Subject: Quad-plane test aircraft for our flight control group

Hello,

We teach and research flight control at a university. We need a small quad-plane drone: a fixed-wing aeroplane that takes off and lands upright on four lift rotors. Our controllers command motor thrusts and nothing else, so it must steer without moving surfaces. We need two a year. Parts and making should stay under €2,000 each, without the autopilot and battery, which we supply.

To pass our doors and fit our shelves it may be at most 1.55 m in span, 1.2 m long and 0.45 m high. Ready to fly, it should weigh no more than 2.2 kg. It must hover for 6 minutes on our packs (four cells, 14.8 V, 2.3 Ah, 230 g, 105 x 34 x 30 mm; some are 34 mm high). In a trimmed hover every lift rotor needs at least a quarter more thrust in hand. At 10 m/s the wing should carry at least half the weight, because the change from hover to forward flight is what we study.

The autopilot measures 82 x 50 x 16 mm. The heading must stay usable with all motors running.

We fly outdoors in dry weather, from grass up to 25 mm high. Students land hard: allow for three times the weight straight down, and for one leg that catches and takes 15 N sideways at the ground.

Packs must change without tools. The electronics must be reachable without cutting anything, and a broken leg or motor replaceable with hand tools. No motor may start while somebody handles the aircraft, until it is armed.

Regards,
Flight control laboratory

## Design

**Weight first, then thrust**

The mass drives everything, so I set a budget of 1,779 g. My tally of the pieces comes to about 1,845 g, plus 100 g of wire. I therefore work the loads at 1.95 kg, or 19.1 N, which is 4.8 N a rotor.

The centre of mass falls 16 mm ahead of the middle of the lift rotors, which stand 500 mm apart lengthwise. The front pair therefore carries 266/500 = 53%, or 5.1 N each. I ask 7 N of each motor at most, so the front rotors keep 7/5.1 = 1.37.

For 7 N, a 9 x 4.7 inch propeller needs about 0.11 N m at 8,200 rpm, which is 94 W at the shaft. A bought 2213 outrunner of 800 rpm per volt gives 0.16 N m at its peak, with no gearing. In hover the ideal power is 33 W a rotor (4.8 N on a 228 mm disc). With 0.62 for the propeller and 0.8 for motor and controller, four rotors draw about 270 W. The pack holds 34 Wh; 80% of that lasts 6 minutes, with nothing to spare.

Ten-inch propellers would save a tenth of that power. But the front axes are 135 mm ahead of the wing and the propellers turn level with it. The gap to the leading edge would shrink from 21 to 8 mm, or the rails would have to grow. I stay with 9 inch.

A fifth motor pulls at the nose. Roll and pitch come from differences in thrust and yaw from the propellers' drag, so there are no servos or hinges.

**A frame that flies without its wing**

The lift motors could hang on the wing spars. That saves two tubes, but each rail then twists the wing with up to 7 N x 250 mm = 1.75 N m, and a broken wing also ends the hover tests. I choose a separate frame: two rails 740 mm apart, two cross tubes and a boom to the tail, all of 12 mm carbon tube. The wing sits on top with six screws.

The front cross tube lies over the rails and the rear one under them, 99 mm apart, so no tube is cut at a crossing. The worst flight case is a front rotor at 7 N with the rear one idle. The front cross tube then takes 7 x 349/99 = 25 N at each rail. At the centre connector that is 25 x 361 mm on a section modulus of 50 mm³, or about 180 MPa. A landing at three times the weight gives 33 N and 240 MPa, if neither the wing nor clamp stiffness helps. Tube with most fibres lengthwise should stand about twice that, but I want a drop test. The pin holes in the cross tubes lie level with the axis, where this bending is least.

**Holding round tubes**

Eighteen nylon pieces, two of the pod's formers among them, grip the tubes with slit collars and M3 screws. A leg that catches with 15 N, 223 mm below the rail, twists its socket with 3.35 N m. A collar drawn up with 250 N holds only about 0.12 x 2π x 250 N x 6 mm = 1.1 N m, at a friction of 0.12. So each collar also gets a 3 mm coiled pin through the tube, which sets its place and angle too. In the rail the pin presses with 3,350/11/(3 x 1) = 100 MPa. With the 0.5 mm wall of the cross tubes this would nearly double, so the rails have a 1 mm wall.

Milled aluminium connectors would be stronger but heavier, and crossed bores need several set-ups. Moulds make no sense at two aircraft a year. Sintered PA12 needs no tooling, and the cost limit settles it. Most connectors are printed with their main bore upright, for roundness, and the pin holes are drilled in a jig.

**Wing and tail from flat sheet**

The wing has a 1,380 mm span, a 220 mm chord and a flat bottom, so about 0.30 m². At 10 m/s, half the weight needs a lift coefficient of 9.5/(61 x 0.30) = 0.52, which is moderate. Going to the full 1.55 m would add roll inertia for lift that the brief doesn't ask for.

Moulded foam or laminate needs tools. I use 3 mm foam sheet, laser-cut and formed hot, over foam ribs and two carbon spars of 10 and 6 mm. Three nylon saddle ribs pass the wing's load to the pylons. A balsa wedge closes the rear edge.

The tailplane is 4 mm foam with a 400 mm carbon spar. It has about 0.073 m², nearly a quarter of the wing. That should put the neutral point near 55% of the chord, behind the centre of mass at 45%; this is an estimate until it flies. A stalled tail at 10 m/s gives 4.5 N, which bends the boom to about 42 MPa behind the rear crossing.

**The pod**

A keel tube lies in line with the nose motor and carries three nylon formers; the rear two also hang from the boom. A plywood tray is screwed to all three. The pack is strapped under it, and the autopilot sits on damping pads on a deck above. The foam hatch hooks in by a tongue and holds by magnets, so a pack changes without tools. The left pod side is held by three screws only and is the cover of the electronics.

**Current, wires and heading**

All five motors at 7 N draw 40 A, and 70 A at their peak. A power board of our own splits this through a 20 A fuse for each motor and makes 5 V behind a separate fuse, so one shorted controller doesn't take the others or the autopilot with it. These fuses and the converter aren't in the model yet. The four lift controllers are tied to the cross tubes, and the phase wires run along the rails. The compass sits on the tailplane, 400 mm from the nearest power wire. A safety switch blocks all five outputs until it is pressed.

**Standing on grass**

The nose propeller clears the ground by 162 - 127 = 35 mm. Its disc is well ahead of the front legs, so if these sink the tip drops further. The front legs therefore get 25 mm disc feet. The rear ones have plain tips, because sinking there lifts the nose.

**Building and mending**

Formers, centre pylon and nose mount go on the boom and keel first, then tray, electronics and pod skins. Cross tubes, loaded rails, motors, tail and wing follow. Propellers go on with no power, and the pack is plugged in after them, just before the hatch closes. To change a leg, one takes off the motor and its mount, loosens the socket's clamp, drives out its pin and slides on a new socket with its leg, since the two are bonded. A lift motor comes off with four screws, once its wires are unplugged and their ties, in front also their tape, are cut. The nose motor comes off forward with its plywood firewall, which four screws hold.

**Check against the brief**

- Span 1,380 mm of 1,550, length 1,058 mm of 1,200, height 387 mm of 450: met.
- Mass about 1.95 kg with wire, of 2.2 kg allowed: met, though 9% over my own budget: 66 g in the pieces and 100 g of wire.
- Thrust in hand: met, 1.37 at the front rotors against 1.25 asked; the motor's peak of 0.16 N m would give about 10 N.
- Six minutes of hover: to be tested; there is no margin. If it falls short, the rails must grow for 10 inch propellers.
- Half the weight on the wing at 10 m/s: to be tested. The nose propeller's pitch speed is only 15 m/s, so its pull there is well below 7 N. Pull and drag at that speed must be worked out before release.
- Steering by thrust alone: met in layout. Yaw is weak, at most about 0.12 N m in hover. What side wind on the fin this can hold is still to be calculated.
- Packs up to 34 mm high, changed without tools: met, with about 1.5 mm left above the hatch. The autopilot fits its 144 x 62 mm deck.
- Heading with motors running: to be tested.
- Grass of 25 mm: to be tested. On firm, level ground 10 mm are left, but the nose propeller touches the grass once the front feet sink by 7 mm. The frame's sag under load lowers the nose too and needs a sum; the legs must grow to suit.
- Leg caught with 15 N: to be tested. The socket's neck sees 19 MPa and the leg 116 MPa, which both stand, against about 45 MPa for sintered PA12 and 480 MPa for the tube. But a leg caught lengthwise also puts 3,350/99 = 34 N on each cross tube, as much as the hard landing.
- Three times the weight: to be tested by a drop. A cross tube that cracks needs the rails' 1 mm wall.
- Access, repair with hand tools, and arming: met.
- Dry weather: met. The motors are open and only their bearings are shielded, so rain is excluded.
- Cost: not costed; parts and making have to be priced against the €2,000 first. Stock tube, tool-free printing, flat-cut foam and bought motors serve it.

Nothing cuts off a flat pack in the air. The autopilot sounds the buzzer and lands.

design.py (build123d, millimetres) builds the pieces and their assembly, and ends with product, the parts list, where each made piece names the folder of its shop programs. Its other words: bodies: what moves as one, the first standing still; joins: how the copies of a body hold; joints: a tree, each at 0 in the pose drawn; cables: drawn only; order: each copy with the way it comes from, and how far; show: about six seconds of the product at work; yearly: how many are made in a year; spec: the ratings, loads, sizes and flows of such a product; drives: what moves each axis; balances: it walks, flies, swims or balances. Part 1 of 2:

FILE: design.py
"""Quad-plane VTOL drone: a foam aeroplane on a carbon tube frame, with four lift rotors and a nose rotor.

It stands level on its legs, the nose toward -x and the left wing toward -y.
"""

import math

from build123d import *


# ---------------------------------------------------------------- frame
TUBE, TUBE_BORE, RAIL_BORE = 12, 11, 10  # roll-wrapped carbon tube
LEG, LEG_BORE = 7, 5
RAIL_Y, RAIL_Z = 370, 223
ROTOR_X, ROTOR_BASE, LEG_BASE = 356, 500, 348  # middle of the lift rotors; rotors and legs, front to rear
CROSS_STEP, CROSS_LENGTH = 13.5, 2 * RAIL_Y + 20  # the front cross tube lies over the rails, the rear one under them
FRONT_CROSS_X, REAR_CROSS_X = ROTOR_X, 455
FRONT_CROSS_Z, REAR_CROSS_Z = RAIL_Z + CROSS_STEP, RAIL_Z - CROSS_STEP
BOOM_FRONT, BOOM_END = 240, 912
NOSE_X, KEEL_Z, KEEL_END = 35, 162, 415  # the keel tube lies in line with the nose motor
SIDES = (-1, 1)

# ---------------------------------------------------------------- printed connectors
PLAY, BOND, LEAD_IN = 0.2, 0.3, 0.5  # on the diameter: the play in a clamp, and the room for epoxy in a closed seat
COLLAR, SLIT = 17, 2.5  # an M3 screw and a trapped lock nut draw the collar on its tube, half a turn past snug; the slit stays open, also on a bore that is printed large
CROSS_PIN, CROSS_PIN_LENGTH, CROSS_PIN_WALL, CROSS_PIN_SPRING = 3, 18, 0.35, 0.08  # coiled spring pin ISO 8751, in holes that are drilled in a jig
PINCH, EAR, HEAD_SEAT, NUT_SEAT, NUT_TRAP = 8.5, 9, 6, 5, 3
M3_CLEAR, M3_NUT_FLATS, WASHER_SEAT, WASHER = 3.4, 5.7, 7.6, 0.5
INSERT_HOLE, INSERT_DEPTH = 4, 8
MOUNT_D, MOUNT_WALL, PLATE = 31, 1.6, 3
MOUNT_STOP, MOUNT_END = 18, 39  # from the motor's axis to the rail's end and to the socket's mouth
SOCKET_LENGTH, SOCKET_D, LEG_TOP, SOCKET_END = 24, 12, 8, 30
FOOT_D, FOOT_HEIGHT, FOOT_SPIGOT = 25, 4, 12
PYLON_LENGTH, POST_D, POST_PITCH, POST_PILOT = 38, 9, 29, 1.5
CROSSING_LENGTH = 22
CROSS_CLAMP_Y, CROSS_COLLAR = 10.5, 24  # a cross tube's screw and pin lie beside the tube that it crosses
FIREWALL_SIZE, FIREWALL_PITCH = (30, 46), (16, 36)
NOSE_POSTS, NOSE_STOP, NOSE_END = 12, 16, 38  # behind the motor's base
TAIL_COLLAR, TAIL_SEAT, TAIL_SEAT_WIDTH, TAIL_SEAT_Z = 20, 100, 56, 6.5
TAIL_PIN_X, TAIL_BAND = -13, 12  # a second cross pin takes the tail's rolling loads beside its spar
TAIL_FORK, TAIL_FORK_Y, TAIL_RIB = (8.4, 10, 3.5), 20, 3  # two forks hold the tail's spar, with a rib under it

# ---------------------------------------------------------------- motors and propellers
MOTOR_D, MOTOR_HEIGHT, MOTOR_BASE, MOTOR_BASE_D = 28, 26, 5, 27  # outrunner of size 2213
MOTOR_HOLES = [(8, 45), (9.5, 135), (8, 225), (9.5, 315)]  # radius and angle: M3 pairs 16 and 19 apart
STATOR_D, STATOR_Z, STATOR_HEIGHT, AIR_GAP, TEETH, POLES = 22, 8, 13, 0.3, 12, 14
BEARING_TUBE, BEARING_D, BEARING_WIDTH, BEARING_Z, SHAFT = 10, 8, 4, (1.5, 18), 3  # bearings 693ZZ
STUD, STUD_LENGTH, HUB_D, HUB_HEIGHT = 5, 17, 14, 8
LIFT_PROP, NOSE_PROP = (228, 119), (254, 127)  # diameter and pitch: 9 x 4.7 and 10 x 5 inch
BLADE = [(0.03, 9, 4.5), (0.1, 12, 3.8), (0.2, 19, 2.8), (0.35, 25, 2.3), (0.55, 25, 1.9), (0.75, 20, 1.5), (0.9, 13, 1.1), (1, 4, 0.7)]  # share of the radius, chord, thickness
BLADE_ANGLES = (60, 65, 70, 45, 105)

# ---------------------------------------------------------------- wing
SPAN, WING_X, WING_Z = 1380, 241, 251
WING_SKIN, RIB, SADDLE_WEB, RIB_END = 3, 3, 2, 190
TIP, TIP_LIP, TIP_WALL, LIP_FROM, LIP_TO = 5, 8, 1.6, 10, 180
NOSE_SEAM = (0, 7)
UPPER_RUNS = [3, (8, 58), 3, (60, 20), 3, (150, 12), 3, (270, 7), 39, (400, 6.5), 42]  # flats, and the radius and angle of each curve between them
UPPER_START, LOWER_END, LOWER_NOSE = 2, 207, 6
SPARS = {"front": (25, 12, 6, 5), "main": (88, 13.5, 10, 9)}  # x, z, diameter, bore
RIB_WINDOWS = [(56, 13.5, 44, 13), (117, 11.5, 34, 9), (151, 9, 22, 5)]  # x, z, length, height
RIBS_Y = [74, 148, 222, 296, 433, 496, 559, 622]
PYLONS_Y = (-RAIL_Y, 0, RAIL_Y)
TOWERS_X = [FRONT_CROSS_X - WING_X + s * POST_PITCH / 2 for s in SIDES]
TOWER_D, ACCESS_D = 13, 9  # the wing's screws go in from above
TOWER_ROOM = 1.2  # on the diameter, round each post and screw: pinned pylons and glued ribs stray 0.4 each way

# ---------------------------------------------------------------- pod and tail
FOAM, TAIL_FOAM, POD_WIDTH = 3, 4, 96
POD_INSIDE = POD_WIDTH - 2 * FOAM
POD_CORNERS = [(31, 170, 10), (71, 184, 60), (206, 211, 12), (227, 236, 14), (335, 226, 200), (462, 191, 18), (443, 128, 50), (413, 105, 25), (180, 91, 150), (61, 108, 25), (44, 126, 20)]  # x, z, radius
COWL_FLAT, ROOF_FLAT, BACK_FLAT, HATCH_FLAT, BELLY_FLAT, NOSE_FLAT = 1, 3, 4, 7, 8, 10
SEAM, HATCH_FROM, HATCH_TO = 0.4, 202, 399
NOSE_NOTCH, BOOM_SLOT, BOOM_SLOT_FROM, BOOM_SLOT_TO = 48, 34, 238, 436
VENT_X, VENT_LENGTH, VENT_HEIGHT = 355, 38, 18
INLET_X, INLET_LENGTH, INLET_HEIGHT = 53, 18, 10  # cooling air comes in behind the nose motor
FRONT_FORMER_X, FORMER_PITCH, FORMER, FORMER_RIM = 95, 153, 2.5, 5
FORMERS_X = [FRONT_FORMER_X + k * FORMER_PITCH for k in range(3)]
HUB_END, HUB_PIN, HUB_PIN_END = 6, 6, 10  # a former's hub on the keel; the outer two are longer, for a cross pin
SIDE_SCREWS_Z, BOSS_D, BOSS_HEIGHT = (137, 202, 126), 8, FOAM - 0.5  # each washer seats on its boss and presses the foam in
PLY, DECK_Z, TRAY_Z, DECK_WIDTH, DECK_GAP = 2, 171, 143, 62, 4.5  # undersides of the decks and the tray
TRAY_WINDOWS = [(158, 60, 40), (217, 26, 36), (305, 30, 20), (343, 30, 20), (379, 20, 32)]  # x, length, width
DECK_POST, DECK_POST_D, PILOT = (9.5, 26), 7, 2.3
# The hatch hooks in by a tongue in front. Behind, a bar carries its two magnets and rims the finger hole, so that the 10 N to open it pass by the foam.
MAGNET_D, MAGNET_HEIGHT, MAGNET_AHEAD, MAGNET_Y = 5, 2, 8, 39
MAGNET_X, MAGNET_FACE, MAGNET_WALL = FORMERS_X[2] - MAGNET_AHEAD, 4, 1.6
FINGER_HOLE, FINGER_AHEAD, CATCH_BAR, CATCH_RIM = 22, 9, (7, 3), 3
TONGUE, TONGUE_LAP = (26, 44), 7
SWITCH_X, SWITCH_Y, SWITCH_D = 165, 20, 8
ANTENNA_X, ANTENNA_D, ANTENNA_LENGTH, ANTENNA_RAKE = 105, 6, 50, 36
TAIL_Z = RAIL_Z + TAIL_SEAT_Z
TAILPLANE_CORNERS = [(809, 0, 25), (953, 330, 22), (1024, 145, 60), (1005, 62, 30), (962, 0, 6)]  # the right half
FIN_ROOT, FIN_LOBE_X, FIN_LOBE_Z = 820, 956, 221
FIN_CORNERS = [(861, 246, 30), (902, 335, 150), (920, 387, 32), (980, 387, 48), (1037, 318, 130), (1053, FIN_LOBE_Z, 15)]
FIN_TABS_X, FIN_TAB = (865, 930), 30
TAIL_SPAR, TAIL_SPAR_X = (400, TAIL_FOAM, 3), 906  # length, side and bore of a square carbon tube, bonded flush in the foam and on the tail mount

# ---------------------------------------------------------------- electrics
BATTERY, BATTERY_X, GRIP_PAD = (105, 34, 30), 317, 2  # the bay takes packs up to 34 high
STRAPS_X, STRAP_WIDTH = (297, 345), 20
BOARD, BOARD_X, BOARD_PITCH, SPACER = (84, 50, 1.6), 158, (76, 42), 3
XT90_AT, XT90_PITCH, XT30_PITCH = (26, 0), 10.9, 5  # AMASS XT90PW and XT30UPB
XT90_BODY, XT90_SEAT, XT90_DEPTH, XT90_GRIP = (20.8, 10.4), (18.6, 8.2), 11, 17
XT30_AT = [(-27, -19.5, 0), (-7, 19.5, 0), (-27, 19.5, 0), (-7, -19.5, 0), (-37.5, 0, 90)]  # on the board, for motors 1 to 5
SENSE_AT = (19, 19)  # JST GH, six pins
ESC, BULLET, BULLET_PITCH, ESC_Y, NOSE_ESC_X = (45, 24, 8), 12, 5, RAIL_Y - 70, 259
AUTOPILOT, AUTOPILOT_X, DAMPER = (82, 50, 16), 305, (15, 15, 4)
SIGNAL_PLUG, SERVO_PLUG, PLUG_DEPTH = (3.5, 9, 7), (8, 2.5, 14), 4
PLUG_GRIP = 0.04  # a plug is this much larger than its seat
SIGNAL_SOCKETS = [(-29, -16.5), (-29, -5.5), (-29, 5.5), (-29, 16.5), (-15, 16.5), (-15, 5.5)]  # power, telemetry, GPS, switch, buzzer, compass
SERVO_SOCKETS_Y = [7.6, -2.5, -7.6, 2.5, 12.7, -12.7]  # motors 1 to 5, receiver
GPS, GPS_AT = (38, 38, 10), (128, 0)
COMPASS, COMPASS_AT = (24, 14, 5), (872, 13)  # on the tailplane beside the fin, 400 from the nearest power wire
RADIO, RADIO_AT = (40, 20, 8), (213, -20)
RECEIVER, RECEIVER_AT = (30, 16, 7), (170, -21)
BUZZER, BUZZER_AT = (14, 7), (176, 20)
WIRE, WIRE_PITCH, TIE, TAPE, TAPE_X = 2, 2.1, (2.5, 0.8), (16, 0.3), 219
RAIL_TIES_X, CROSS_TIES_Y, BOOM_TIES_X, ESC_TIES = (285, 503), (110, 210), (520, 640, 760), 24


# ================================================================ outlines of flats and curves
def way(flat):
    return (flat[1] - flat[0]).normalized()


def inward(flat):
    """Outlines run clockwise: the material lies to the right."""
    return Vector(way(flat).Y, -way(flat).X)


def rounded(corners, closed=True):
    """The flats that are left of a polygon when each corner (x, y, radius) is rounded."""
    points, cuts = [Vector(x, y) for x, y, _ in corners], []
    for k, (_, _, radius) in enumerate(corners):
        turn = (points[k] - points[k - 1]).get_angle(points[(k + 1) % len(points)] - points[k])
        cuts.append(radius * math.tan(math.radians(turn) / 2))
    pairs = [(k, (k + 1) % len(points)) for k in range(len(points) - (not closed))]
    return [(points[a] + way((points[a], points[b])) * cuts[a], points[b] - way((points[a], points[b])) * cuts[b]) for a, b in pairs]


def walked(start, heading, runs):
    """The flats of a line that runs straight and curves to the right by turns."""
    here, flats = Vector(start), []
    for run in runs:
        length, turn = (2 * run[0] * math.sin(math.radians(run[1]) / 2), run[1]) if isinstance(run, tuple) else (run, 0)
        there = here + Vector(length, 0).rotate(Axis.Z, heading - turn / 2)
        flats += [] if turn else [(here, there)]
        here, heading = there, heading - turn
    return flats


def shifted(flats, depth):
    return [(f[0] + inward(f) * depth, f[1] + inward(f) * depth) for f in flats]


def at_x(flat, x):
    return flat[0] + way(flat) * ((x - flat[0].X) / way(flat).X)


def between(flats, start, end):
    """The same flats, begun and ended at these points."""
    first = [(start, flats[0][1]), *flats[1:]]
    return [*first[:-1], (first[-1][0], end)]


def on_skin(flat, x, y=0):
    """A plane on a skin's outer face, its z pointing inward."""
    point, along, down = at_x(flat, x), way(flat), inward(flat)
    return Plane((point.X, y, point.Y), x_dir=(along.X, 0, along.Y), z_dir=(down.X, 0, down.Y))


def trace(flats, closed=False):
    for flat, following in zip(flats, [*flats[1:], flats[0] if closed else None]):
        Line(*flat)
        if following and (following[0] - flat[1]).length > 0.001:
            TangentArc(flat[1], following[0], tangent=way(flat))


def outline(flats, plane=Plane.XZ, closed=True):
    with BuildSketch(plane) as sketch:
        with BuildLine():
            trace(flats, closed)
            if not closed:
                Line(flats[-1][1], flats[0][0])
        make_face()
    return sketch.sketch


def band(flats, near, far):
    outer, inner = shifted(flats, near), shifted(flats, far)
    with BuildSketch(Plane.XZ) as sketch:
        with BuildLine():
            trace(outer)
            trace(inner)
            Line(outer[0][0], inner[0][0])
            Line(outer[-1][1], inner[-1][1])
        make_face()
    return sketch.sketch


def belt(circles, thickness):
    """A band that is drawn tight round circles (x, y, radius), listed counterclockwise."""
    pairs = list(zip(circles, [*circles[1:], circles[0]]))
    angles = [math.atan2(b[1] - a[1], b[0] - a[0]) - math.acos((a[2] - b[2]) / math.dist(a[:2], b[:2])) for a, b in pairs]
    flats = [tuple(Vector(x + r * math.cos(t), y + r * math.sin(t)) for x, y, r in pair) for pair, t in zip(pairs, angles)]
    return outline(shifted(flats, thickness), Plane.YZ) - outline(flats, Plane.YZ)


POD = rounded(POD_CORNERS)
HATCH_LINE = POD[HATCH_FLAT]
SKINS = {
    "cowl": between(POD[: ROOF_FLAT + 1], POD[0][0] + way(POD[0]) * (FOAM + SEAM), at_x(POD[ROOF_FLAT], FORMERS_X[1] - SEAM / 2)),
    "back": between(POD[ROOF_FLAT : HATCH_FLAT + 1], at_x(POD[ROOF_FLAT], FORMERS_X[1] + SEAM / 2), at_x(HATCH_LINE, HATCH_TO + SEAM)),
    "hatch": between([HATCH_LINE], at_x(HATCH_LINE, HATCH_TO), at_x(HATCH_LINE, HATCH_FROM)),
    "belly": between([*POD[HATCH_FLAT:], POD[0]], at_x(HATCH_LINE, HATCH_FROM - SEAM), POD[0][0] + way(POD[0]) * FOAM),
}
# Notches: the flat and the x at which each begins and ends (None: at the skin's end), and its width.
NOTCHES = {
    "cowl": [(None, (0, 60), NOSE_NOTCH), ((ROOF_FLAT, BOOM_SLOT_FROM), None, BOOM_SLOT)],
    "back": [(None, (BACK_FLAT - ROOF_FLAT, BOOM_SLOT_TO), BOOM_SLOT)],
    "hatch": [],
    "belly": [((NOSE_FLAT - HATCH_FLAT, 41), None, NOSE_NOTCH)],
}
# Holes: flat, x, y, diameter.
HOLES = {
    "cowl": [(COWL_FLAT, SWITCH_X, SWITCH_Y, SWITCH_D + PLAY)],
    "back": [],
    "hatch": [(0, MAGNET_X - FINGER_AHEAD, 0, FINGER_HOLE)],
    "belly": [(BELLY_FLAT - HATCH_FLAT, ANTENNA_X, 0, ANTENNA_D + PLAY)],
}
UPPER = walked((0, NOSE_SEAM[1] - UPPER_START), 90, UPPER_RUNS)
UPPER = between(UPPER, Vector(NOSE_SEAM), UPPER[-1][1])
LOWER = walked((LOWER_END, 0), 180, [LOWER_END - LOWER_NOSE, (LOWER_NOSE, 90), NOSE_SEAM[1] - LOWER_NOSE])
UPPER_HOLES = [(4, x + 0.2, y, ACCESS_D) for x in TOWERS_X for y in PYLONS_Y]
LOWER_HOLES = [(0, x, y, TOWER_D + 2 * PLAY) for x in TOWERS_X for y in PYLONS_Y]
SKIN_SPAN = SPAN - 2 * TIP


# ================================================================ features
def pin(plane, diameter, start, end, at=(0, 0), mode=Mode.ADD):
    with BuildSketch(plane.offset(start)) as sketch:
        with Locations(at):
            Circle(diameter / 2)
    extrude(sketch.sketch, amount=end - start, dir=plane.z_dir, mode=mode)


def drill(plane, diameter, start, end, at=(0, 0)):
    pin(plane, diameter, start, end, at, Mode.SUBTRACT)


def block(xs, ys, zs, mode=Mode.ADD):
    with Locations((min(xs), min(ys), min(zs))):
        Box(abs(xs[1] - xs[0]), abs(ys[1] - ys[0]), abs(zs[1] - zs[0]), align=Align.MIN, mode=mode)


def turned(profile, plane=Plane.XY, mode=Mode.ADD):
    """A profile of (radius, height), revolved about the plane's z."""
    with BuildSketch(Plane(plane.origin, x_dir=plane.x_dir, z_dir=-plane.y_dir)) as sketch:
        Polygon(*profile, align=None)
    revolve(sketch.sketch, Axis(plane.origin, plane.z_dir), mode=mode)


def bore(plane, diameter, floor, mouth, through=False, play=BOND):
    """A seat for a tube, with its play and a lead-in at each open end."""
    r, lead = (diameter + play) / 2, math.copysign(LEAD_IN, mouth - floor)
    start = [(r + LEAD_IN, floor), (r, floor + lead)] if through else [(r, floor)]
    turned([(0, floor), *start, (r, mouth - lead), (r + LEAD_IN, mouth), (0, mouth)], plane, Mode.SUBTRACT)


def screw_plane(clamp):
    """A clamp's z is the tube's axis, and its ear points along x. This plane lies in the slit, its z toward the screw's head."""
    return Plane(clamp.origin + clamp.x_dir * PINCH, x_dir=clamp.z_dir, z_dir=clamp.y_dir)


def pin_plane(clamp):
    """The cross pin goes through the tube's axis, beside the screw and parallel to it."""
    return Plane(clamp.origin, x_dir=clamp.z_dir, z_dir=clamp.y_dir)


def pin_hole(plane):
    drill(plane, CROSS_PIN, -CROSS_PIN_LENGTH / 2, CROSS_PIN_LENGTH / 2)


def collar(clamp, start, end):
    pin(clamp, COLLAR, start, end)
    with BuildSketch(screw_plane(clamp).offset(-NUT_SEAT - NUT_TRAP)) as ear:
        Circle(EAR / 2)
        Rectangle(EAR, PINCH, align=(Align.CENTER, Align.MAX))
    extrude(ear.sketch, amount=NUT_SEAT + NUT_TRAP + HEAD_SEAT)


def pinch(clamp, start, end):
    """The slit, the screw's hole, the washer's spot face, the nut's trap and the cross pin's hole."""
    screw = screw_plane(clamp)
    with BuildSketch(clamp.offset(start)) as slit:
        Rectangle(PINCH + EAR, SLIT, align=(Align.MIN, Align.CENTER))
    extrude(slit.sketch, amount=end - start, mode=Mode.SUBTRACT)
    drill(screw, M3_CLEAR, -NUT_SEAT, HEAD_SEAT)
    drill(screw, WASHER_SEAT, HEAD_SEAT, COLLAR / 2)
    with BuildSketch(screw.offset(-NUT_SEAT)) as trap:
        RegularPolygon(M3_NUT_FLATS / 2, 6, major_radius=False)
    extrude(trap.sketch, amount=NUT_SEAT - COLLAR / 2, mode=Mode.SUBTRACT)
    pin_hole(pin_plane(clamp))


def open_clamp(clamp, start, end):
    bore(clamp, TUBE, start, end, through=True, play=PLAY)
    pinch(clamp, start, end)


def motor_holes():
    return [(r * math.cos(math.radians(a)), r * math.sin(math.radians(a))) for r, a in MOTOR_HOLES]


def corners_of(pitch):
    return [(a * pitch[0] / 2, b * pitch[1] / 2) for a in SIDES for b in SIDES]


def along_x(origin, ear):
    return Plane(origin, x_dir=ear, z_dir=(1, 0, 0))


def along_y(origin, ear):
    return Plane(origin, x_dir=ear, z_dir=(0, 1, 0))


UP, DOWN = (0, 0, 1), (0, 0, -1)
MOUNT_CLAMP = along_x((MOUNT_END - 8, 0, 0), DOWN)
SOCKET_CLAMP = along_x((0, 0, 0), UP)
PYLON_CLAMPS = (along_x((0, 0, 0), DOWN), along_y((0, CROSS_CLAMP_Y, CROSS_STEP), UP))
CROSSING_CLAMPS = (along_x((0, 0, 0), UP), along_y((0, -CROSS_CLAMP_Y, -CROSS_STEP), DOWN))
NOSE_CLAMP = Plane((0, 0, 8 - NOSE_END))
TAIL_CLAMP = along_x((-TAIL_SEAT - TAIL_COLLAR / 2, 0, 0), UP)
TAIL_PIN = pin_plane(along_x((TAIL_PIN_X, 0, 0), UP))
BOOM_CLAMP = along_x((6, 0, RAIL_Z), Vector(UP).rotate(Axis.X, -30))  # tilted, so that a key reaches it over the pod's roof
FRONT_HUB_PIN, REAR_HUB_PIN = (pin_plane(along_x((aft * HUB_PIN, 0, KEEL_Z), UP)) for aft in SIDES)


# ================================================================ frame
def make_tube(length, diameter=TUBE, inside=TUBE_BORE, pins=()):
    with BuildPart() as tube:
        with BuildSketch():
            Circle(diameter / 2)
            Circle(inside / 2, mode=Mode.SUBTRACT)
        extrude(amount=length)
        chamfer(tube.edges().filter_by(GeomType.CIRCLE).group_by(SortBy.RADIUS)[-1], 0.2)
        for plane in pins:
            pin_hole(plane)
    return tube.part


def make_lift_motor_mount():
    top = COLLAR / 2
    with BuildPart() as mount:
        pin(Plane.XY, MOUNT_D, -top, top)
        with BuildSketch(Plane.XZ):
            Polygon((-MOUNT_D / 2, 1), (-MOUNT_D / 2, -top), (MOUNT_D / 2 - 3, -top), align=None)
        extrude(amount=MOUNT_D, both=True, mode=Mode.SUBTRACT)
        collar(MOUNT_CLAMP, -20, 8)
        drill(Plane.XY, MOUNT_D - 2 * MOUNT_WALL, -top, top - PLATE)
        bore(Plane.YZ, TUBE, MOUNT_STOP, MOUNT_END, play=PLAY)
        drill(Plane.YZ, 6, 0, MOUNT_STOP)  # drains the rail
        pinch(MOUNT_CLAMP, -20, 8)
        drill(Plane.XY, 8, 0, top)  # clears the shaft's circlip
        for at in motor_holes():
            drill(Plane.XY, M3_CLEAR, 0, top, at)
    return mount.part


def make_leg_socket():
    with BuildPart() as socket:
        collar(SOCKET_CLAMP, -SOCKET_LENGTH / 2, SOCKET_LENGTH / 2)
        turned([(0, -SOCKET_END), (SOCKET_D / 2 - 0.4, -SOCKET_END), (SOCKET_D / 2 + 0.4, -5), (0, -5)])
        open_clamp(SOCKET_CLAMP, -SOCKET_LENGTH / 2, SOCKET_LENGTH / 2)
        bore(Plane.XY, LEG, -LEG_TOP, -SOCKET_END)
    return socket.part


def spigot():
    r, top = (LEG_BORE - BOND) / 2, FOOT_HEIGHT + FOOT_SPIGOT
    return [(LEG / 2, FOOT_HEIGHT), (r, FOOT_HEIGHT), (r, top - LEAD_IN), (r - LEAD_IN, top), (0, top)]


def make_front_foot():
    with BuildPart() as foot:
        turned([(0, 0), (FOOT_D / 2 - 0.5, 0), (FOOT_D / 2, 0.5), (FOOT_D / 2, 1.8), *spigot()])
    return foot.part


def make_leg_tip():
    with BuildPart() as tip:
        turned([(0, 0), (LEG / 2, 0), *spigot()])
        fillet(tip.edges().sort_by(Axis.Z)[0], 2.5)
    return tip.part


def make_wing_pylon():
    """Crosses the front cross tube over a rail or the boom, and carries the wing on two posts."""
    rail, cross = PYLON_CLAMPS
    top = WING_Z - RAIL_Z + POST_PILOT
    with BuildPart() as pylon:
        collar(rail, -PYLON_LENGTH / 2, PYLON_LENGTH / 2)
        collar(cross, EAR / 2 - CROSS_COLLAR, EAR / 2)
        for side in SIDES:
            post = Plane((side * POST_PITCH / 2, 0, 0))
            turned([(0, 4), (POST_D / 2 - 0.2, 4), (POST_D / 2 - 0.2, 8), (POST_D / 2, 12), (POST_D / 2, top - LEAD_IN), (POST_D / 2 - LEAD_IN, top), (0, top)], post)
            drill(post, INSERT_HOLE, top - INSERT_DEPTH, top)
        open_clamp(rail, -PYLON_LENGTH / 2, PYLON_LENGTH / 2)
        open_clamp(cross, EAR / 2 - CROSS_COLLAR, EAR / 2)
    return pylon.part


def make_rear_crossing():
    rail, cross = CROSSING_CLAMPS
    with BuildPart() as crossing:
        collar(rail, -CROSSING_LENGTH / 2, CROSSING_LENGTH / 2)
        collar(cross, -EAR / 2, CROSS_COLLAR - EAR / 2)
        block((-6.3, 6.3), (-5.5, 5.5), (-CROSS_STEP + 2, -2))
        open_clamp(rail, -CROSSING_LENGTH / 2, CROSSING_LENGTH / 2)
        open_clamp(cross, -EAR / 2, CROSS_COLLAR - EAR / 2)
    return crossing.part


def make_firewall():
    with BuildPart() as firewall:
        with BuildSketch():
            RectangleRounded(*FIREWALL_SIZE, 7)
            Circle(4, mode=Mode.SUBTRACT)
            with Locations(*motor_holes(), *corners_of(FIREWALL_PITCH)):
                Circle(M3_CLEAR / 2, mode=Mode.SUBTRACT)
        extrude(amount=-PLATE)
    return firewall.part


def make_nose_mount():
    with BuildPart() as mount:
        with BuildSketch(Plane.XY.offset(-NOSE_POSTS)):
            RectangleRounded(FIREWALL_PITCH[0] + BOSS_D + 1, FIREWALL_PITCH[1] + BOSS_D + 1, BOSS_D / 2)
        extrude(amount=-PLATE)
        collar(NOSE_CLAMP, -8, NOSE_END - 8 - NOSE_POSTS)
        for at in corners_of(FIREWALL_PITCH):
            pin(Plane.XY, BOSS_D, -NOSE_POSTS, -PLATE, at)
            drill(Plane.XY, INSERT_HOLE, -PLATE - INSERT_DEPTH, -PLATE, at)
        bore(Plane.XY, TUBE, -NOSE_STOP, -NOSE_END, play=PLAY)
        drill(Plane.XY, 6, -NOSE_STOP, 0)
        pinch(NOSE_CLAMP, -8, NOSE_END - 8 - NOSE_POSTS)
    return mount.part


def make_tail_mount():
    """A clamp and a sleeve on the boom's end, with a flat seat for the tailplane and two forks for its spar."""
    spar, under = TAIL_SPAR_X - BOOM_END, TAIL_SEAT_Z - MOUNT_WALL
    with BuildPart() as mount:
        pin(Plane.YZ, TUBE + 3, -TAIL_SEAT, 2)
        pin(Plane.YZ, COLLAR, TAIL_PIN_X - TAIL_BAND / 2, TAIL_PIN_X + TAIL_BAND / 2)
        with BuildSketch(Plane.XY.offset(TAIL_SEAT_Z)):
            Polygon((-TAIL_SEAT, -7), (-55, -9), (-16, -TAIL_SEAT_WIDTH / 2), (2, -TAIL_SEAT_WIDTH / 2), (2, TAIL_SEAT_WIDTH / 2), (-16, TAIL_SEAT_WIDTH / 2), (-55, 9), (-TAIL_SEAT, 7), align=None)
        extrude(amount=-MOUNT_WALL)
        with BuildSketch(Plane.YZ.offset(spar)):
            Polygon((-TAIL_SEAT_WIDTH / 2, under), (-TAIL_SEAT_WIDTH / 2, under - 1), (0, -TUBE / 2), (TAIL_SEAT_WIDTH / 2, under - 1), (TAIL_SEAT_WIDTH / 2, under), align=None)
        extrude(amount=TAIL_RIB / 2, both=True)
        block((-TAIL_SEAT, 2), (-8, 8), (TAIL_SEAT_Z, 9), Mode.SUBTRACT)
        block((-TAIL_SEAT, 2), (-4, 4), (3, 9), Mode.SUBTRACT)
        with BuildSketch(Plane.XY.offset(TAIL_SEAT_Z)):
            with Locations(*[(spar, side * TAIL_FORK_Y) for side in SIDES]):
                Rectangle(*TAIL_FORK[:2])
                Rectangle(TAIL_SPAR[1] + PLAY, TAIL_FORK[1], mode=Mode.SUBTRACT)
        extrude(amount=TAIL_FORK[2])
        chamfer(mount.edges().group_by(Axis.Z)[-1], LEAD_IN)
        collar(TAIL_CLAMP, -TAIL_COLLAR / 2, TAIL_COLLAR / 2)
        bore(Plane.YZ, TUBE, 0, -TAIL_SEAT - TAIL_COLLAR, play=PLAY)
        pinch(TAIL_CLAMP, -TAIL_COLLAR / 2, TAIL_COLLAR / 2)
        pin_hole(TAIL_PIN)
    return mount.part


# ================================================================ pod
def notch_flats(flats, start, end):
    """The stretch of a skin that a notch takes; at the skin's end it runs out."""
    first, last = start[0] if start else 0, end[0] if end else len(flats) - 1
    return between(flats[first : last + 1], at_x(flats[first], start[1]) if start else flats[0][0] - way(flats[0]), at_x(flats[last], end[1]) if end else flats[-1][1] + way(flats[-1]))


def make_skin(flats, thickness, width, notches, holes):
    """A strip of foam sheet that is formed hot along the flats."""
    with BuildPart() as skin:
        extrude(band(flats, 0, thickness), amount=width / 2, both=True)
        for start, end, across in notches:
            extrude(band(notch_flats(flats, start, end), -1, thickness + 1), amount=across / 2, both=True, mode=Mode.SUBTRACT)
        for flat, x, y, diameter in holes:
            drill(on_skin(flats[flat], x, y), diameter, -1, thickness + 1)
    return skin.part


def make_cowl_skin():
    return make_skin(SKINS["cowl"], FOAM, POD_INSIDE, NOTCHES["cowl"], HOLES["cowl"])


def make_back_skin():
    return make_skin(SKINS["back"], FOAM, POD_INSIDE, NOTCHES["back"], HOLES["back"])


def make_belly_skin():
    return make_skin(SKINS["belly"], FOAM, POD_INSIDE, NOTCHES["belly"], HOLES["belly"])


def make_battery_hatch():
    return make_skin(SKINS["hatch"], FOAM, POD_INSIDE - 2 * SEAM, NOTCHES["hatch"], HOLES["hatch"])


def make_pod_side():
    with BuildPart() as side:
        extrude(outline(POD), amount=FOAM / 2, both=True)
        for at in zip(FORMERS_X, SIDE_SCREWS_Z):
            drill(Plane.XZ, BOSS_D + 2 * PLAY, -FOAM, FOAM, at)
        with BuildSketch(on_skin(HATCH_LINE, VENT_X)):
            Rectangle(VENT_LENGTH, 2 * FOAM)
        extrude(amount=VENT_HEIGHT, both=True, mode=Mode.SUBTRACT)
        edge = on_skin(POD[0], INLET_X)
        with BuildSketch(Plane(edge.origin, x_dir=edge.x_dir, z_dir=edge.y_dir)):
            RectangleRounded(INLET_LENGTH, 2 * INLET_HEIGHT, 3)
        extrude(amount=FOAM, both=True, mode=Mode.SUBTRACT)
    return side.part


def make_vent_grille():
    """Lets the cooling air out beside the battery. Its flange lies on the side's outer face."""
    half, depth = (VENT_LENGTH - PLAY) / 2, FOAM / 2
    with BuildPart() as grille:
        block((-half, half), (-depth, depth), (0, VENT_HEIGHT))
        block((-half - 1.5, half + 1.5), (depth, depth + 1), (0, VENT_HEIGHT + 1.5))
        with BuildSketch(Plane.YZ):
            with Locations(*[(0.5, 4.5 + k * 4.6) for k in range(3)]):
                Rectangle(9, 2.6, rotation=20)
        extrude(amount=half - 2, both=True, mode=Mode.SUBTRACT)
    return grille.part


def in_hatch(x, y=0):
    """A plane on the hatch's inner face, its x forward and its z up."""
    return on_skin(HATCH_LINE, x, y).offset(FOAM)


def make_hatch_catch():
    """Its magnets are bonded flush in two cups, so that they part from their mates as the hatch swings."""
    with BuildPart() as catch:
        with BuildSketch():
            Rectangle(CATCH_BAR[0], 2 * MAGNET_Y)
            with Locations((FINGER_AHEAD, 0)):
                Circle(FINGER_HOLE / 2 + CATCH_RIM)
                Circle(FINGER_HOLE / 2, mode=Mode.SUBTRACT)
        extrude(amount=CATCH_BAR[1])
        for side in SIDES:
            cup = Plane((0, side * MAGNET_Y, 0))
            pin(cup, MAGNET_D + 2 * MAGNET_WALL, 0, MAGNET_FACE)
            bore(cup, MAGNET_D, MAGNET_FACE - MAGNET_HEIGHT, MAGNET_FACE)
    return catch.part


def make_hatch_tongue():
    with BuildPart() as tongue:
        with BuildSketch():
            with Locations((TONGUE_LAP, 0)):
                RectangleRounded(*TONGUE, 5, align=(Align.MAX, Align.CENTER))
        extrude(amount=PLY)
    return tongue.part


def make_former(index, posts):
    """An open frame on the keel tube. Its posts carry the decks and the tray, its bosses the sides; the two rear ones hang from the boom.

    The middle one is tied under the tray and open below, for the battery's leads; the rear one holds the hatch's magnets.
    """
    x, half, hung = FORMERS_X[index], POD_INSIDE / 2, index > 0
    with BuildPart() as room:
        extrude(Pos(-x, 0, 0) * outline(shifted(POD, FOAM)), amount=half, both=True)
    levels = sorted(point.Z for point, _ in room.part.find_intersection_points(Axis.Z))
    floor, roof = levels[0], min(levels[-1], RAIL_Z - 2)
    lower = [(floor - FORMER_RIM, TRAY_Z - FORMER_RIM), (TRAY_Z - SEAM, KEEL_Z - 4)] if index == 1 else [(floor + FORMER_RIM, KEEL_Z - 4)]
    hub = (-HUB_PIN_END if index == 0 else -HUB_END, HUB_PIN_END if index == 2 else HUB_END)
    with BuildPart() as former:
        with BuildSketch(Plane.YZ):
            Rectangle(POD_INSIDE, 2 * WING_Z)
            for low, high in (*lower, (KEEL_Z + 3, roof - FORMER_RIM)):
                with Locations((0, (low + high) / 2)):
                    RectangleRounded(POD_INSIDE - 2 * FORMER_RIM, high - low, 4, mode=Mode.SUBTRACT)
        extrude(amount=FORMER / 2, both=True)
        add(room.part, mode=Mode.INTERSECT)
        keel = along_x((0, 0, KEEL_Z), UP)
        pin(keel, COLLAR - 1, *hub)
        for side in SIDES:
            boss = Plane((0, 0, SIDE_SCREWS_Z[index]), x_dir=(1, 0, 0), z_dir=(0, side, 0))
            root, top = half + BOSS_HEIGHT - INSERT_DEPTH - 1, half + BOSS_HEIGHT
            turned([(0, root), (BOSS_D / 2 + 1, root), (BOSS_D / 2 + 1, half), (BOSS_D / 2, half), (BOSS_D / 2, top - LEAD_IN), (BOSS_D / 2 - LEAD_IN, top), (0, top)], boss)
            drill(boss, INSERT_HOLE, top - INSERT_DEPTH, top)
            for toward in posts:
                at = (toward * DECK_POST[0], side * DECK_POST[1])
                block((0, at[0]), (at[1] - 1, at[1] + 1), (KEEL_Z - 4, KEEL_Z + 3))
                pin(Plane.XY, DECK_POST_D, TRAY_Z + PLY, DECK_Z, at)
                drill(Plane.XY, PILOT, TRAY_Z + PLY, TRAY_Z + PLY + 9, at)
                drill(Plane.XY, PILOT, DECK_Z - 9, DECK_Z, at)
        if hung:
            block((-FORMER, FORMER), (-BOOM_SLOT / 2, BOOM_SLOT / 2), (RAIL_Z, WING_Z), Mode.SUBTRACT)
            block((-4, 4), (-1.5, 1.5), (KEEL_Z, RAIL_Z))
            block((-FORMER / 2, FORMER / 2), (-6, 6), (roof - 1, RAIL_Z))
            collar(BOOM_CLAMP, -11, 5)
            open_clamp(BOOM_CLAMP, -11, 5)
        if index == 2:
            for side in SIDES:
                seat = Plane(Pos(-x, 0, 0) * in_hatch(MAGNET_X, side * MAGNET_Y).offset(MAGNET_FACE).location)
                with BuildSketch(seat):
                    Circle(MAGNET_D / 2 + MAGNET_WALL)
                    Rectangle(MAGNET_AHEAD, MAGNET_D + MAGNET_WALL, align=(Align.MAX, Align.CENTER))
                extrude(amount=MAGNET_HEIGHT + MAGNET_WALL)
                bore(seat, MAGNET_D, MAGNET_HEIGHT, 0)
        bore(keel, TUBE, *hub, through=True)
        if index != 1:
            pin_hole(REAR_HUB_PIN if hung else FRONT_HUB_PIN)
    return former.part


def make_front_former():
    return make_former(0, (1,))


def make_middle_former():
    return make_former(1, SIDES)


def make_rear_former():
    return make_former(2, (-1,))


DECK_HOLES = corners_of((FORMER_PITCH - 2 * DECK_POST[0], 2 * DECK_POST[1]))
TRAY_HOLES = [(x + bay * FORMER_PITCH / 2, y) for bay in SIDES for x, y in DECK_HOLES]


def make_deck():
    with BuildPart() as deck:
        with BuildSketch():
            RectangleRounded(FORMER_PITCH - 2 * DECK_GAP, DECK_WIDTH, 3)
            with GridLocations(44, 0, 3, 1):
                RectangleRounded(34, 30, 6, mode=Mode.SUBTRACT)
            with Locations(*DECK_HOLES):
                Circle(M3_CLEAR / 2, mode=Mode.SUBTRACT)
        extrude(amount=PLY)
    return deck.part


def make_battery_tray():
    middle = FORMERS_X[1]
    with BuildPart() as tray:
        with BuildSketch():
            RectangleRounded(2 * (FORMER_PITCH - DECK_GAP), DECK_WIDTH, 3)
            for x, length, width in TRAY_WINDOWS:
                with Locations((x - middle, 0)):
                    RectangleRounded(length, width, 6, mode=Mode.SUBTRACT)
            with Locations(*[(x - middle, side * (BATTERY[1] / 2 + 1.5)) for x in STRAPS_X for side in SIDES]):
                SlotOverall(STRAP_WIDTH + 5, 3, mode=Mode.SUBTRACT)
            with Locations(*TRAY_HOLES, *[(BOARD_X - middle + x, y) for x, y in corners_of(BOARD_PITCH)]):
                Circle(M3_CLEAR / 2, mode=Mode.SUBTRACT)
        extrude(amount=PLY)
    return tray.part


def make_grip_pad():
    with BuildPart() as pad:
        with BuildSketch():
            RectangleRounded(BATTERY[0] - 16, BATTERY[1] - 2, 3)
        extrude(amount=GRIP_PAD)
    return pad.part


def make_damping_pad():
    with BuildPart() as pad:
        with BuildSketch():
            RectangleRounded(*DAMPER[:2], 2)
        extrude(amount=DAMPER[2])
    return pad.part


# ================================================================ wing and tail
def make_upper_wing_skin():
    return make_skin(UPPER, WING_SKIN, SKIN_SPAN, [], UPPER_HOLES)


def make_lower_wing_skin():
    return make_skin(LOWER, WING_SKIN, SKIN_SPAN, [], LOWER_HOLES)


def rib_outline():
    inside = shifted([*LOWER, *UPPER], WING_SKIN)
    return outline(between(inside, at_x(inside[0], RIB_END), at_x(inside[-1], RIB_END)), closed=False)


def rib_windows(windows):
    with BuildSketch(Plane.XZ) as sketch:
        for x, z, length, height in windows:
            with Locations((x, z)):
                SlotOverall(length, height)
    return sketch.sketch


def make_wing_rib():
    with BuildPart() as rib:
        extrude(rib_outline(), amount=RIB / 2, both=True)
        extrude(rib_windows(RIB_WINDOWS), amount=RIB, both=True, mode=Mode.SUBTRACT)
        for x, z, diameter, _ in SPARS.values():
            drill(Plane.XZ, diameter + PLAY, -RIB, RIB, (x, z))
    return rib.part


def make_trailing_edge():
    """A balsa wedge behind the ribs. Both skins are glued to it, which closes the wing against twist."""
    roof = shifted(UPPER, WING_SKIN)[-1]
    with BuildPart() as wedge:
        with BuildSketch(Plane.XZ):
            Polygon((RIB_END, WING_SKIN), (LOWER_END, WING_SKIN), at_x(roof, LOWER_END), at_x(roof, RIB_END), align=None)
        extrude(amount=SKIN_SPAN / 4, both=True)
    return wedge.part


def make_saddle_rib():
    """A flanged rib with sleeves on the spars, and two towers that stand on a pylon's posts. The wing's centre of mass lies over the front one."""
    with BuildPart() as rib:
        extrude(rib_outline(), amount=SADDLE_WEB / 2, both=True)
        extrude(rib_windows(RIB_WINDOWS[::2]), amount=RIB, both=True, mode=Mode.SUBTRACT)
        block((SPARS["front"][0], TOWERS_X[1]), (-4, 4), (WING_SKIN, WING_SKIN + TIP_WALL))
        extrude(band(UPPER[2:5], WING_SKIN, WING_SKIN + TIP_WALL), amount=3, both=True)
        for x in TOWERS_X:
            pin(Plane.XY, TOWER_D, 0, 17, (x, 0))
        for x, z, diameter, _ in SPARS.values():
            pin(Plane.XZ, diameter + 3, -6, 6, (x, z))
            bore(along_y((x, 0, z), UP), diameter, -6, 6, through=True)
        for x in TOWERS_X:
            bore(Plane((x, 0, 0)), POST_D, POST_PILOT, 0, play=TOWER_ROOM)
            drill(Plane.XY, 3 + TOWER_ROOM, 0, 10, (x, 0))
            drill(Plane.XY, 7 + TOWER_ROOM, POST_PILOT + PLATE, 30, (x, 0))
    return rib.part


def make_left_wing_tip():
    """Closes the wing and takes its knocks. Its lip and sleeves reach in between the skins."""
    section = [(Vector(UPPER[-1][1].X, 0), LOWER[0][1]), *LOWER[1:], *UPPER]
    with BuildPart() as tip:
        extrude(outline(section, closed=False), amount=TIP, dir=(0, -1, 0))
        extrude(band(between(LOWER[:1], Vector(LIP_TO, 0), Vector(LIP_FROM, 0)), WING_SKIN, WING_SKIN + TIP_WALL), amount=TIP_LIP, dir=(0, 1, 0))
        extrude(band(between(UPPER[3:], UPPER[3][0], at_x(UPPER[-1], UPPER[-1][0].X + 1)), WING_SKIN, WING_SKIN + TIP_WALL), amount=TIP_LIP, dir=(0, 1, 0))
        for x, z, diameter, _ in SPARS.values():
            sleeve = along_y((x, 0, z), UP)
            pin(sleeve, diameter + 3, 0, TIP_LIP)
            bore(sleeve, diameter, -TIP, TIP_LIP, through=True)
    return tip.part


def make_right_wing_tip():
    with BuildPart() as tip:
        add(mirror(make_left_wing_tip(), Plane.XZ, mode=Mode.PRIVATE))
    return tip.part


def make_tailplane():
    corners = [*TAILPLANE_CORNERS, *[(x, -y, r) for x, y, r in TAILPLANE_CORNERS[-2:0:-1]]]
    with BuildPart() as tailplane:
        extrude(outline(rounded(corners), Plane.XY), amount=TAIL_FOAM, dir=UP)
        with BuildSketch():
            with Locations(*[(x, 0) for x in (*FIN_TABS_X, FIN_LOBE_X + FIN_TAB / 2)]):
                Rectangle(FIN_TAB + PLAY, TAIL_FOAM + PLAY)
            with Locations(*[(TAIL_SPAR_X, side * TAIL_FORK_Y) for side in SIDES]):
                Rectangle(TAIL_FORK[0] + 2 * PLAY, TAIL_FORK[1] + 2 * PLAY)
            with Locations((TAIL_SPAR_X, 0)):
                Rectangle(TAIL_SPAR[1] + PLAY, TAIL_SPAR[0] + 1)
        extrude(amount=TAIL_FOAM, mode=Mode.SUBTRACT)
    return tailplane.part


def make_tail_spar():
    length, side, inside = TAIL_SPAR
    with BuildPart() as spar:
        with BuildSketch():
            RectangleRounded(side, side, 0.3)
            Circle(inside / 2, mode=Mode.SUBTRACT)
        extrude(amount=length)
    return spar.part


def make_fin():
    root = TAIL_Z + TAIL_FOAM
    edge = rounded([(FIN_ROOT, root + 2, 0), *FIN_CORNERS, (FIN_LOBE_X, FIN_LOBE_Z, 0)], closed=False)
    with BuildPart() as fin:
        with BuildSketch(Plane.XZ):
            with BuildLine():
                trace(edge)
                Polyline((FIN_LOBE_X, FIN_LOBE_Z), (FIN_LOBE_X, root), (FIN_ROOT, root), (FIN_ROOT, root + 2))
            make_face()
            with Locations(*[(x, root) for x in FIN_TABS_X]):
                Rectangle(FIN_TAB, TAIL_FOAM - SEAM, align=(Align.CENTER, Align.MAX))
        extrude(amount=TAIL_FOAM / 2, both=True)
    return fin.part


# ================================================================ motors and propellers, bought
def make_motor_base():
    top = BEARING_Z[1] + BEARING_WIDTH
    with BuildPart() as base:
        turned([(0, 0), (MOTOR_BASE_D / 2 - 1, 0), (MOTOR_BASE_D / 2, 1), (MOTOR_BASE_D / 2, MOTOR_BASE), (BEARING_TUBE / 2, MOTOR_BASE), (BEARING_TUBE / 2, top), (0, top)])
        drill(Plane.XY, BEARING_D - 2, 0, top)
        drill(Plane.XY, BEARING_D, 0, BEARING_Z[0] + BEARING_WIDTH)
        drill(Plane.XY, BEARING_D, BEARING_Z[1], top)
        for at in motor_holes():
            drill(Plane.XY, 3, 0, MOTOR_BASE, at)
        with BuildSketch():
            with PolarLocations(9.5, 4):
                SlotOverall(7, 4, rotation=90)
        extrude(amount=MOTOR_BASE, mode=Mode.SUBTRACT)
        block((9, MOTOR_D), (-3.4, 3.4), (1.2, MOTOR_BASE), Mode.SUBTRACT)  # the leads' exit
    return base.part


def make_motor_stator():
    with BuildPart() as stator:
        with BuildSketch(Plane.XY.offset(STATOR_Z)):
            Circle(STATOR_D / 2)
            Circle(STATOR_D / 2 - 1, mode=Mode.SUBTRACT)
            with PolarLocations(STATOR_D / 2, TEETH, start_angle=180 / TEETH):
                Rectangle(4, 1.4, mode=Mode.SUBTRACT)
            with PolarLocations(8.4, TEETH):
                Rectangle(4, 1.8)
            Circle(6.8)
            Circle(BEARING_TUBE / 2, mode=Mode.SUBTRACT)
        extrude(amount=STATOR_HEIGHT)
    return stator.part


def make_motor_winding():
    with BuildPart() as winding:
        with BuildSketch(*[Plane.YZ.rotated((0, 0, k * 360 / TEETH)).offset(7) for k in range(TEETH)]):
            with Locations((0, STATOR_Z + STATOR_HEIGHT / 2)):
                SlotOverall(STATOR_HEIGHT + 3.6, 3.6, rotation=90)
                Rectangle(1.8, STATOR_HEIGHT, mode=Mode.SUBTRACT)
        extrude(amount=2.7)
        turned([(7.3, 5.8), (8.6, 5.8), (8.6, 6.9), (7.3, 6.9)])
    return winding.part


def make_motor_bearing():
    inner, outer = SHAFT / 2 + 0.02, BEARING_D / 2
    with BuildPart() as bearing:
        turned([(inner, 0), (2.2, 0), (2.2, 0.3), (3.4, 0.3), (3.4, 0), (outer, 0), (outer, BEARING_WIDTH), (3.4, BEARING_WIDTH), (3.4, BEARING_WIDTH - 0.3), (2.2, BEARING_WIDTH - 0.3), (2.2, BEARING_WIDTH), (inner, BEARING_WIDTH)])
    return bearing.part


def make_motor_bell():
    """The bell with its magnets, shaft, circlip and propeller stud."""
    r, top, seat, clip, end = MOTOR_D / 2, MOTOR_HEIGHT - 1, BEARING_Z[1] + BEARING_WIDTH + 0.05, BEARING_Z[0] - 0.05, MOTOR_HEIGHT + STUD_LENGTH
    with BuildPart() as bell:
        shaft = [(0, 0.2), (SHAFT / 2, 0.2), (SHAFT / 2, clip - 0.6), (2.8, clip - 0.6), (2.8, clip), (SHAFT / 2, clip), (SHAFT / 2, seat), (2.2, seat), (2.2, top - 1.6)]
        can = [(r - 1, top - 1.6), (r - 1, MOTOR_BASE + 1), (r, MOTOR_BASE + 1), (r, top - 1.2), (r - 1.2, top), (6, top), (6, MOTOR_HEIGHT)]
        turned([*shaft, *can, (STUD / 2, MOTOR_HEIGHT), (STUD / 2, end - 0.5), (STUD / 2 - 0.5, end), (0, end)])
        with BuildSketch(Plane.XY.offset(STATOR_Z)):
            Circle(r - 0.5)
            Circle(STATOR_D / 2 + AIR_GAP, mode=Mode.SUBTRACT)
            with PolarLocations(STATOR_D / 2 + 1, POLES):
                Rectangle(4, 1.2, mode=Mode.SUBTRACT)
        extrude(amount=STATOR_HEIGHT)
        with BuildSketch(Plane.XY.offset(top - 2)):
            with PolarLocations(9.4, 6):
                SlotOverall(6.5, 4.4, rotation=90)
        extrude(amount=3, mode=Mode.SUBTRACT)
    return bell.part


def make_propeller(diameter, pitch, hand):
    """hand 1 turns counterclockwise, seen from the side that it pulls toward."""
    with BuildPart() as blade:
        for share, chord, thickness in BLADE:
            radius = share * diameter / 2
            twist = min(math.degrees(math.atan(pitch / (2 * math.pi * radius))), 16 + 60 * share)
            with BuildSketch(Plane((radius, 0, HUB_HEIGHT / 2), x_dir=(0, hand, 0), z_dir=(hand, 0, 0)).rotated((hand * twist, 0, 0))):
                with BuildLine():
                    Spline((-chord / 2, -thickness / 4), (0.15 * chord, 0.6 * thickness), (chord / 2, -thickness / 6))
                    Spline((chord / 2, -thickness / 6), (0.15 * chord, -0.4 * thickness), (-chord / 2, -thickness / 4))
                make_face()
        loft()
    with BuildPart() as propeller:
        Cylinder(HUB_D / 2, HUB_HEIGHT, rotation=(0, 0, 90), align=(Align.CENTER, Align.CENTER, Align.MIN))
        with PolarLocations(0, 2):
            add(blade.part)
        drill(Plane.XY, STUD + 0.1, 0, HUB_HEIGHT)
    return propeller.part

# ================================================================ electrics
def xt30_plane(x, y, angle):
    return Plane((x, y, BOARD[2])).rotated((0, 0, angle))


XT90_PINS = [(0, side * XT90_PITCH / 2) for side in SIDES]
XT30_PINS = [(side * XT30_PITCH / 2, 0) for side in SIDES]
XT90_HOLE, XT30_HOLE = 3.8, 1.8


def make_power_board():
    with BuildPart() as board:
        with BuildSketch():
            RectangleRounded(*BOARD[:2], 3)
            with Locations(*corners_of(BOARD_PITCH)):
                Circle(3.2 / 2, mode=Mode.SUBTRACT)
            with Locations(XT90_AT):
                with Locations(*XT90_PINS):
                    Circle(XT90_HOLE / 2, mode=Mode.SUBTRACT)
            with Locations(*[Location((x, y), angle) for x, y, angle in XT30_AT]):
                with Locations(*XT30_PINS):
                    Circle(XT30_HOLE / 2, mode=Mode.SUBTRACT)
        extrude(amount=BOARD[2])
    return board.part


def keyed(plane, length, width):
    """The outline of an XT plug: two corners are cut off at the minus pole."""
    with BuildSketch(plane) as sketch:
        Rectangle(length, width)
        chamfer(sketch.vertices().group_by(Axis.X)[0], width / 4)
    return sketch.sketch


XT90_MOUTH = Plane((24.6, 0, XT90_BODY[1] / 2), x_dir=(0, -1, 0), z_dir=(1, 0, 0))


def make_battery_socket():
    with BuildPart() as socket:
        block((-2.5, XT90_MOUTH.origin.X), (-XT90_BODY[0] / 2, XT90_BODY[0] / 2), (0, XT90_BODY[1]))
        extrude(keyed(XT90_MOUTH, *XT90_SEAT), amount=-XT90_DEPTH, mode=Mode.SUBTRACT)
        for at in XT90_PINS:
            pin(Plane.XY, XT90_HOLE - PLAY, -3, 0, at)
    return socket.part


def make_battery_plug():
    with BuildPart() as plug:
        extrude(keyed(Plane.XY, *[size + PLUG_GRIP for size in XT90_SEAT]), amount=-XT90_DEPTH)
        extrude(keyed(Plane.XY, *XT90_BODY), amount=XT90_GRIP)
    return plug.part


def make_esc_socket():
    with BuildPart() as socket:
        extrude(keyed(Plane.XY, 10.2, 5.2), amount=5)
        extrude(keyed(Plane.XY, 8.6 + PLUG_GRIP, 3.6 + PLUG_GRIP), amount=10.5)
        for at in XT30_PINS:
            pin(Plane.XY, XT30_HOLE - PLAY, -3, 0, at)
    return socket.part


def make_esc_plug():
    with BuildPart() as plug:
        extrude(keyed(Plane.XY.offset(5), 10.2, 5.2), amount=14)
        extrude(keyed(Plane.XY, 8.6, 3.6), amount=10.5, mode=Mode.SUBTRACT)
    return plug.part


def make_sense_socket():
    with BuildPart() as socket:
        block((-2.3, 2.3), (-5.4, 5.4), (0, PLUG_DEPTH + 0.6))
        with Locations((0, 0, 0.6)):
            Box(*SIGNAL_PLUG, align=(Align.CENTER, Align.CENTER, Align.MIN), mode=Mode.SUBTRACT)
    return socket.part


def make_case(size, radius):
    with BuildPart() as case:
        Box(*size, align=(Align.CENTER, Align.CENTER, Align.MIN))
        fillet(case.edges().filter_by(Axis.Z), radius)
        chamfer(case.edges().group_by(Axis.Z)[-1], min(radius / 3, 1))
    return case.part


def make_plug(size, lead):
    """A housing with a way for its lead, which runs down to the socket's pins."""
    with BuildPart() as plug:
        Box(size[0] + PLUG_GRIP, size[1] + PLUG_GRIP, size[2], align=(Align.CENTER, Align.CENTER, Align.MIN))
        chamfer(plug.edges().group_by(Axis.Z)[0], 0.3)
        drill(Plane.XY, lead, 0, size[2])
    return plug.part


def servo_socket(y):
    return Plane((AUTOPILOT[0] / 2 - 2 * PLUG_DEPTH, y, AUTOPILOT[2] / 2), x_dir=UP, z_dir=(1, 0, 0))


def make_autopilot():
    with BuildPart() as autopilot:
        add(make_case(AUTOPILOT, 7))
        with Locations(*[(x, y, AUTOPILOT[2] - PLUG_DEPTH) for x, y in SIGNAL_SOCKETS]):
            Box(*SIGNAL_PLUG, align=(Align.CENTER, Align.CENTER, Align.MIN), mode=Mode.SUBTRACT)
        with Locations(*[servo_socket(y) for y in SERVO_SOCKETS_Y]):
            Box(*SERVO_PLUG, align=(Align.CENTER, Align.CENTER, Align.MIN), mode=Mode.SUBTRACT)
    return autopilot.part


def make_speed_controller():
    """A sleeved board, with three 3.5 mm bullet plugs for the motor at +x."""
    with BuildPart() as esc:
        with BuildSketch(Plane.YZ):
            RectangleRounded(*ESC[1:], 2, align=(Align.CENTER, Align.MIN))
        extrude(amount=ESC[0] / 2, both=True)
        for k in (-1, 0, 1):
            pin(Plane.YZ, 4.5, ESC[0] / 2, ESC[0] / 2 + BULLET, (k * BULLET_PITCH, ESC[2] / 2))
    return esc.part


def make_battery():
    with BuildPart() as battery:
        Box(*BATTERY, align=(Align.CENTER, Align.CENTER, Align.MIN))
        fillet(battery.edges().filter_by(Axis.X), 3)
    return battery.part


def make_band(circles, width, thickness, lock=None):
    with BuildPart() as strap:
        extrude(belt(circles, thickness), amount=width / 2, both=True)
        if lock:
            block((-2.2, 2.2), (-2, 2), lock)
    return strap.part


def make_battery_strap():
    half, top = BATTERY[1] / 2, BATTERY[2] + GRIP_PAD + PLY
    return make_band([(half - 3, 3, 3), (half - 0.1, top - 0.1, 0.1), (0.1 - half, top - 0.1, 0.1), (3 - half, 3, 3)], STRAP_WIDTH, 1)


TUBE_AND_WIRES = [(0, 0, TUBE / 2), (0, TUBE / 2 - 1.3, 4.3)]


def make_wire_tie():
    return make_band(TUBE_AND_WIRES, *TIE, lock=(-TUBE / 2 - 0.4, -TUBE / 2 - 3))


def make_tape_wrap():
    return make_band(TUBE_AND_WIRES, *TAPE)


def make_esc_tie():
    y, low, high = ESC[1] / 2 - 2, TUBE / 2 + 2, TUBE / 2 + ESC[2] - 2
    return make_band([(0, 0, TUBE / 2), (y, low, 2), (y, high, 2), (-y, high, 2), (-y, low, 2)], *TIE, lock=(high + 2.4, high + 5))


def make_buzzer():
    with BuildPart() as buzzer:
        pin(Plane.XY, BUZZER[0], 0, BUZZER[1])
        drill(Plane.XY, 2, BUZZER[1] - 2, BUZZER[1])
    return buzzer.part


def make_safety_switch():
    with BuildPart() as switch:
        turned([(0, -3), (2.5, -3), (2.5, -1.2), (5.5, -1.2), (5.5, 0), (SWITCH_D / 2, 0), (SWITCH_D / 2, 10), (0, 10)])
    return switch.part


def make_antenna():
    with BuildPart() as antenna:
        turned([(0, -2), (4.5, -2), (4.5, 0), (ANTENNA_D / 2, 0), (ANTENNA_D / 2, 10), (0, 10)])
        pin(Plane((0, 0, -1)).rotated((0, ANTENNA_RAKE, 0)), 2.5, -ANTENNA_LENGTH, 0)
    return antenna.part


# ================================================================ standard parts
def make_cap_screw(length):
    with BuildPart() as screw:
        turned([(0, -length), (1.15, -length), (1.5, 0.35 - length), (1.5, 0), (2.75, 0), (2.75, 2.7), (2.5, 3), (0, 3)])
        with BuildSketch(Plane.XY.offset(3)):
            RegularPolygon(1.25, 6, major_radius=False)
        extrude(amount=-1.6, mode=Mode.SUBTRACT)
    return screw.part


def make_button_screw():
    with BuildPart() as screw:
        turned([(0, -8), (1.15, -8), (1.5, -7.65), (1.5, 0), (2.85, 0), (2.85, 0.25), (2.6, 0.65), (1.9, 1.25), (1.3, 1.65), (0, 1.65)])
        with BuildSketch(Plane.XY.offset(1.65)):
            RegularPolygon(1, 6, major_radius=False)
        extrude(amount=-1.1, mode=Mode.SUBTRACT)
    return screw.part


def make_tapping_screw():
    with BuildPart() as screw:
        turned([(0, -9.5), (0.3, -9.5), (1.45, -7.2), (1.45, 0), (2.75, 0), (2.75, 1.4), (1.8, 2.4), (0, 2.4)])
        with BuildSketch(Plane.XY.offset(2.4)):
            Rectangle(3, 0.7)
            Rectangle(0.7, 3)
        extrude(amount=-1.3, mode=Mode.SUBTRACT)
    return screw.part


def make_lock_nut(thread, flats, hexagon, height):
    with BuildPart() as nut:
        with BuildSketch():
            RegularPolygon(flats / 2, 6, major_radius=False)
        extrude(amount=hexagon)
        turned([(0, hexagon), (0.47 * flats, hexagon), (0.4 * flats, height), (0, height)])
        drill(Plane.XY, thread, 0, height)
    return nut.part


def make_cross_pin():
    r, half = (CROSS_PIN + CROSS_PIN_SPRING) / 2, CROSS_PIN_LENGTH / 2
    inside = r - CROSS_PIN_WALL
    with BuildPart() as cross_pin:
        turned([(inside, -half), (r - 0.2, -half), (r, 0.5 - half), (r, half - 0.5), (r - 0.2, half), (inside, half)])
    return cross_pin.part


def make_ring(inside, outside, start, end):
    with BuildPart() as ring:
        pin(Plane.XY, outside, start, end)
        if inside:
            drill(Plane.XY, inside, start, end)
    return ring.part


# ================================================================ places
# Lift rotors 1 to 4: front right, rear left, front left, rear right. Rotor 5 is at the nose.
ROTORS = ["front right rotor", "rear left rotor", "front left rotor", "rear right rotor", "nose rotor"]
STATIONS = [(-1, 1), (1, -1), (-1, -1), (1, 1)]  # toward the tail, toward the right
HANDS = (1, 1, -1, -1, 1)
ALONG_X, ALONG_Y, FLIP = Rot(0, 90, 0), Rot(-90, 0, 0), Rot(180, 0, 0)
RAIL_LENGTH, LEG_LENGTH = ROTOR_BASE - 2 * MOUNT_STOP, RAIL_Z - LEG_TOP - FOOT_HEIGHT

mounts_at = [Location((ROTOR_X + aft * ROTOR_BASE / 2, side * RAIL_Y, RAIL_Z), 90 + 90 * aft) for aft, side in STATIONS]
nose_at = Plane((NOSE_X, 0, KEEL_Z), x_dir=DOWN, z_dir=(-1, 0, 0)).location
motors_at = [*[at * Pos(0, 0, COLLAR / 2) for at in mounts_at], nose_at]
props_at = [at * Location((0, 0, MOTOR_HEIGHT), angle) for at, angle in zip(motors_at, BLADE_ANGLES)]
feet_at = [Pos(ROTOR_X + aft * LEG_BASE / 2, side * RAIL_Y, 0) for aft in SIDES for side in SIDES]
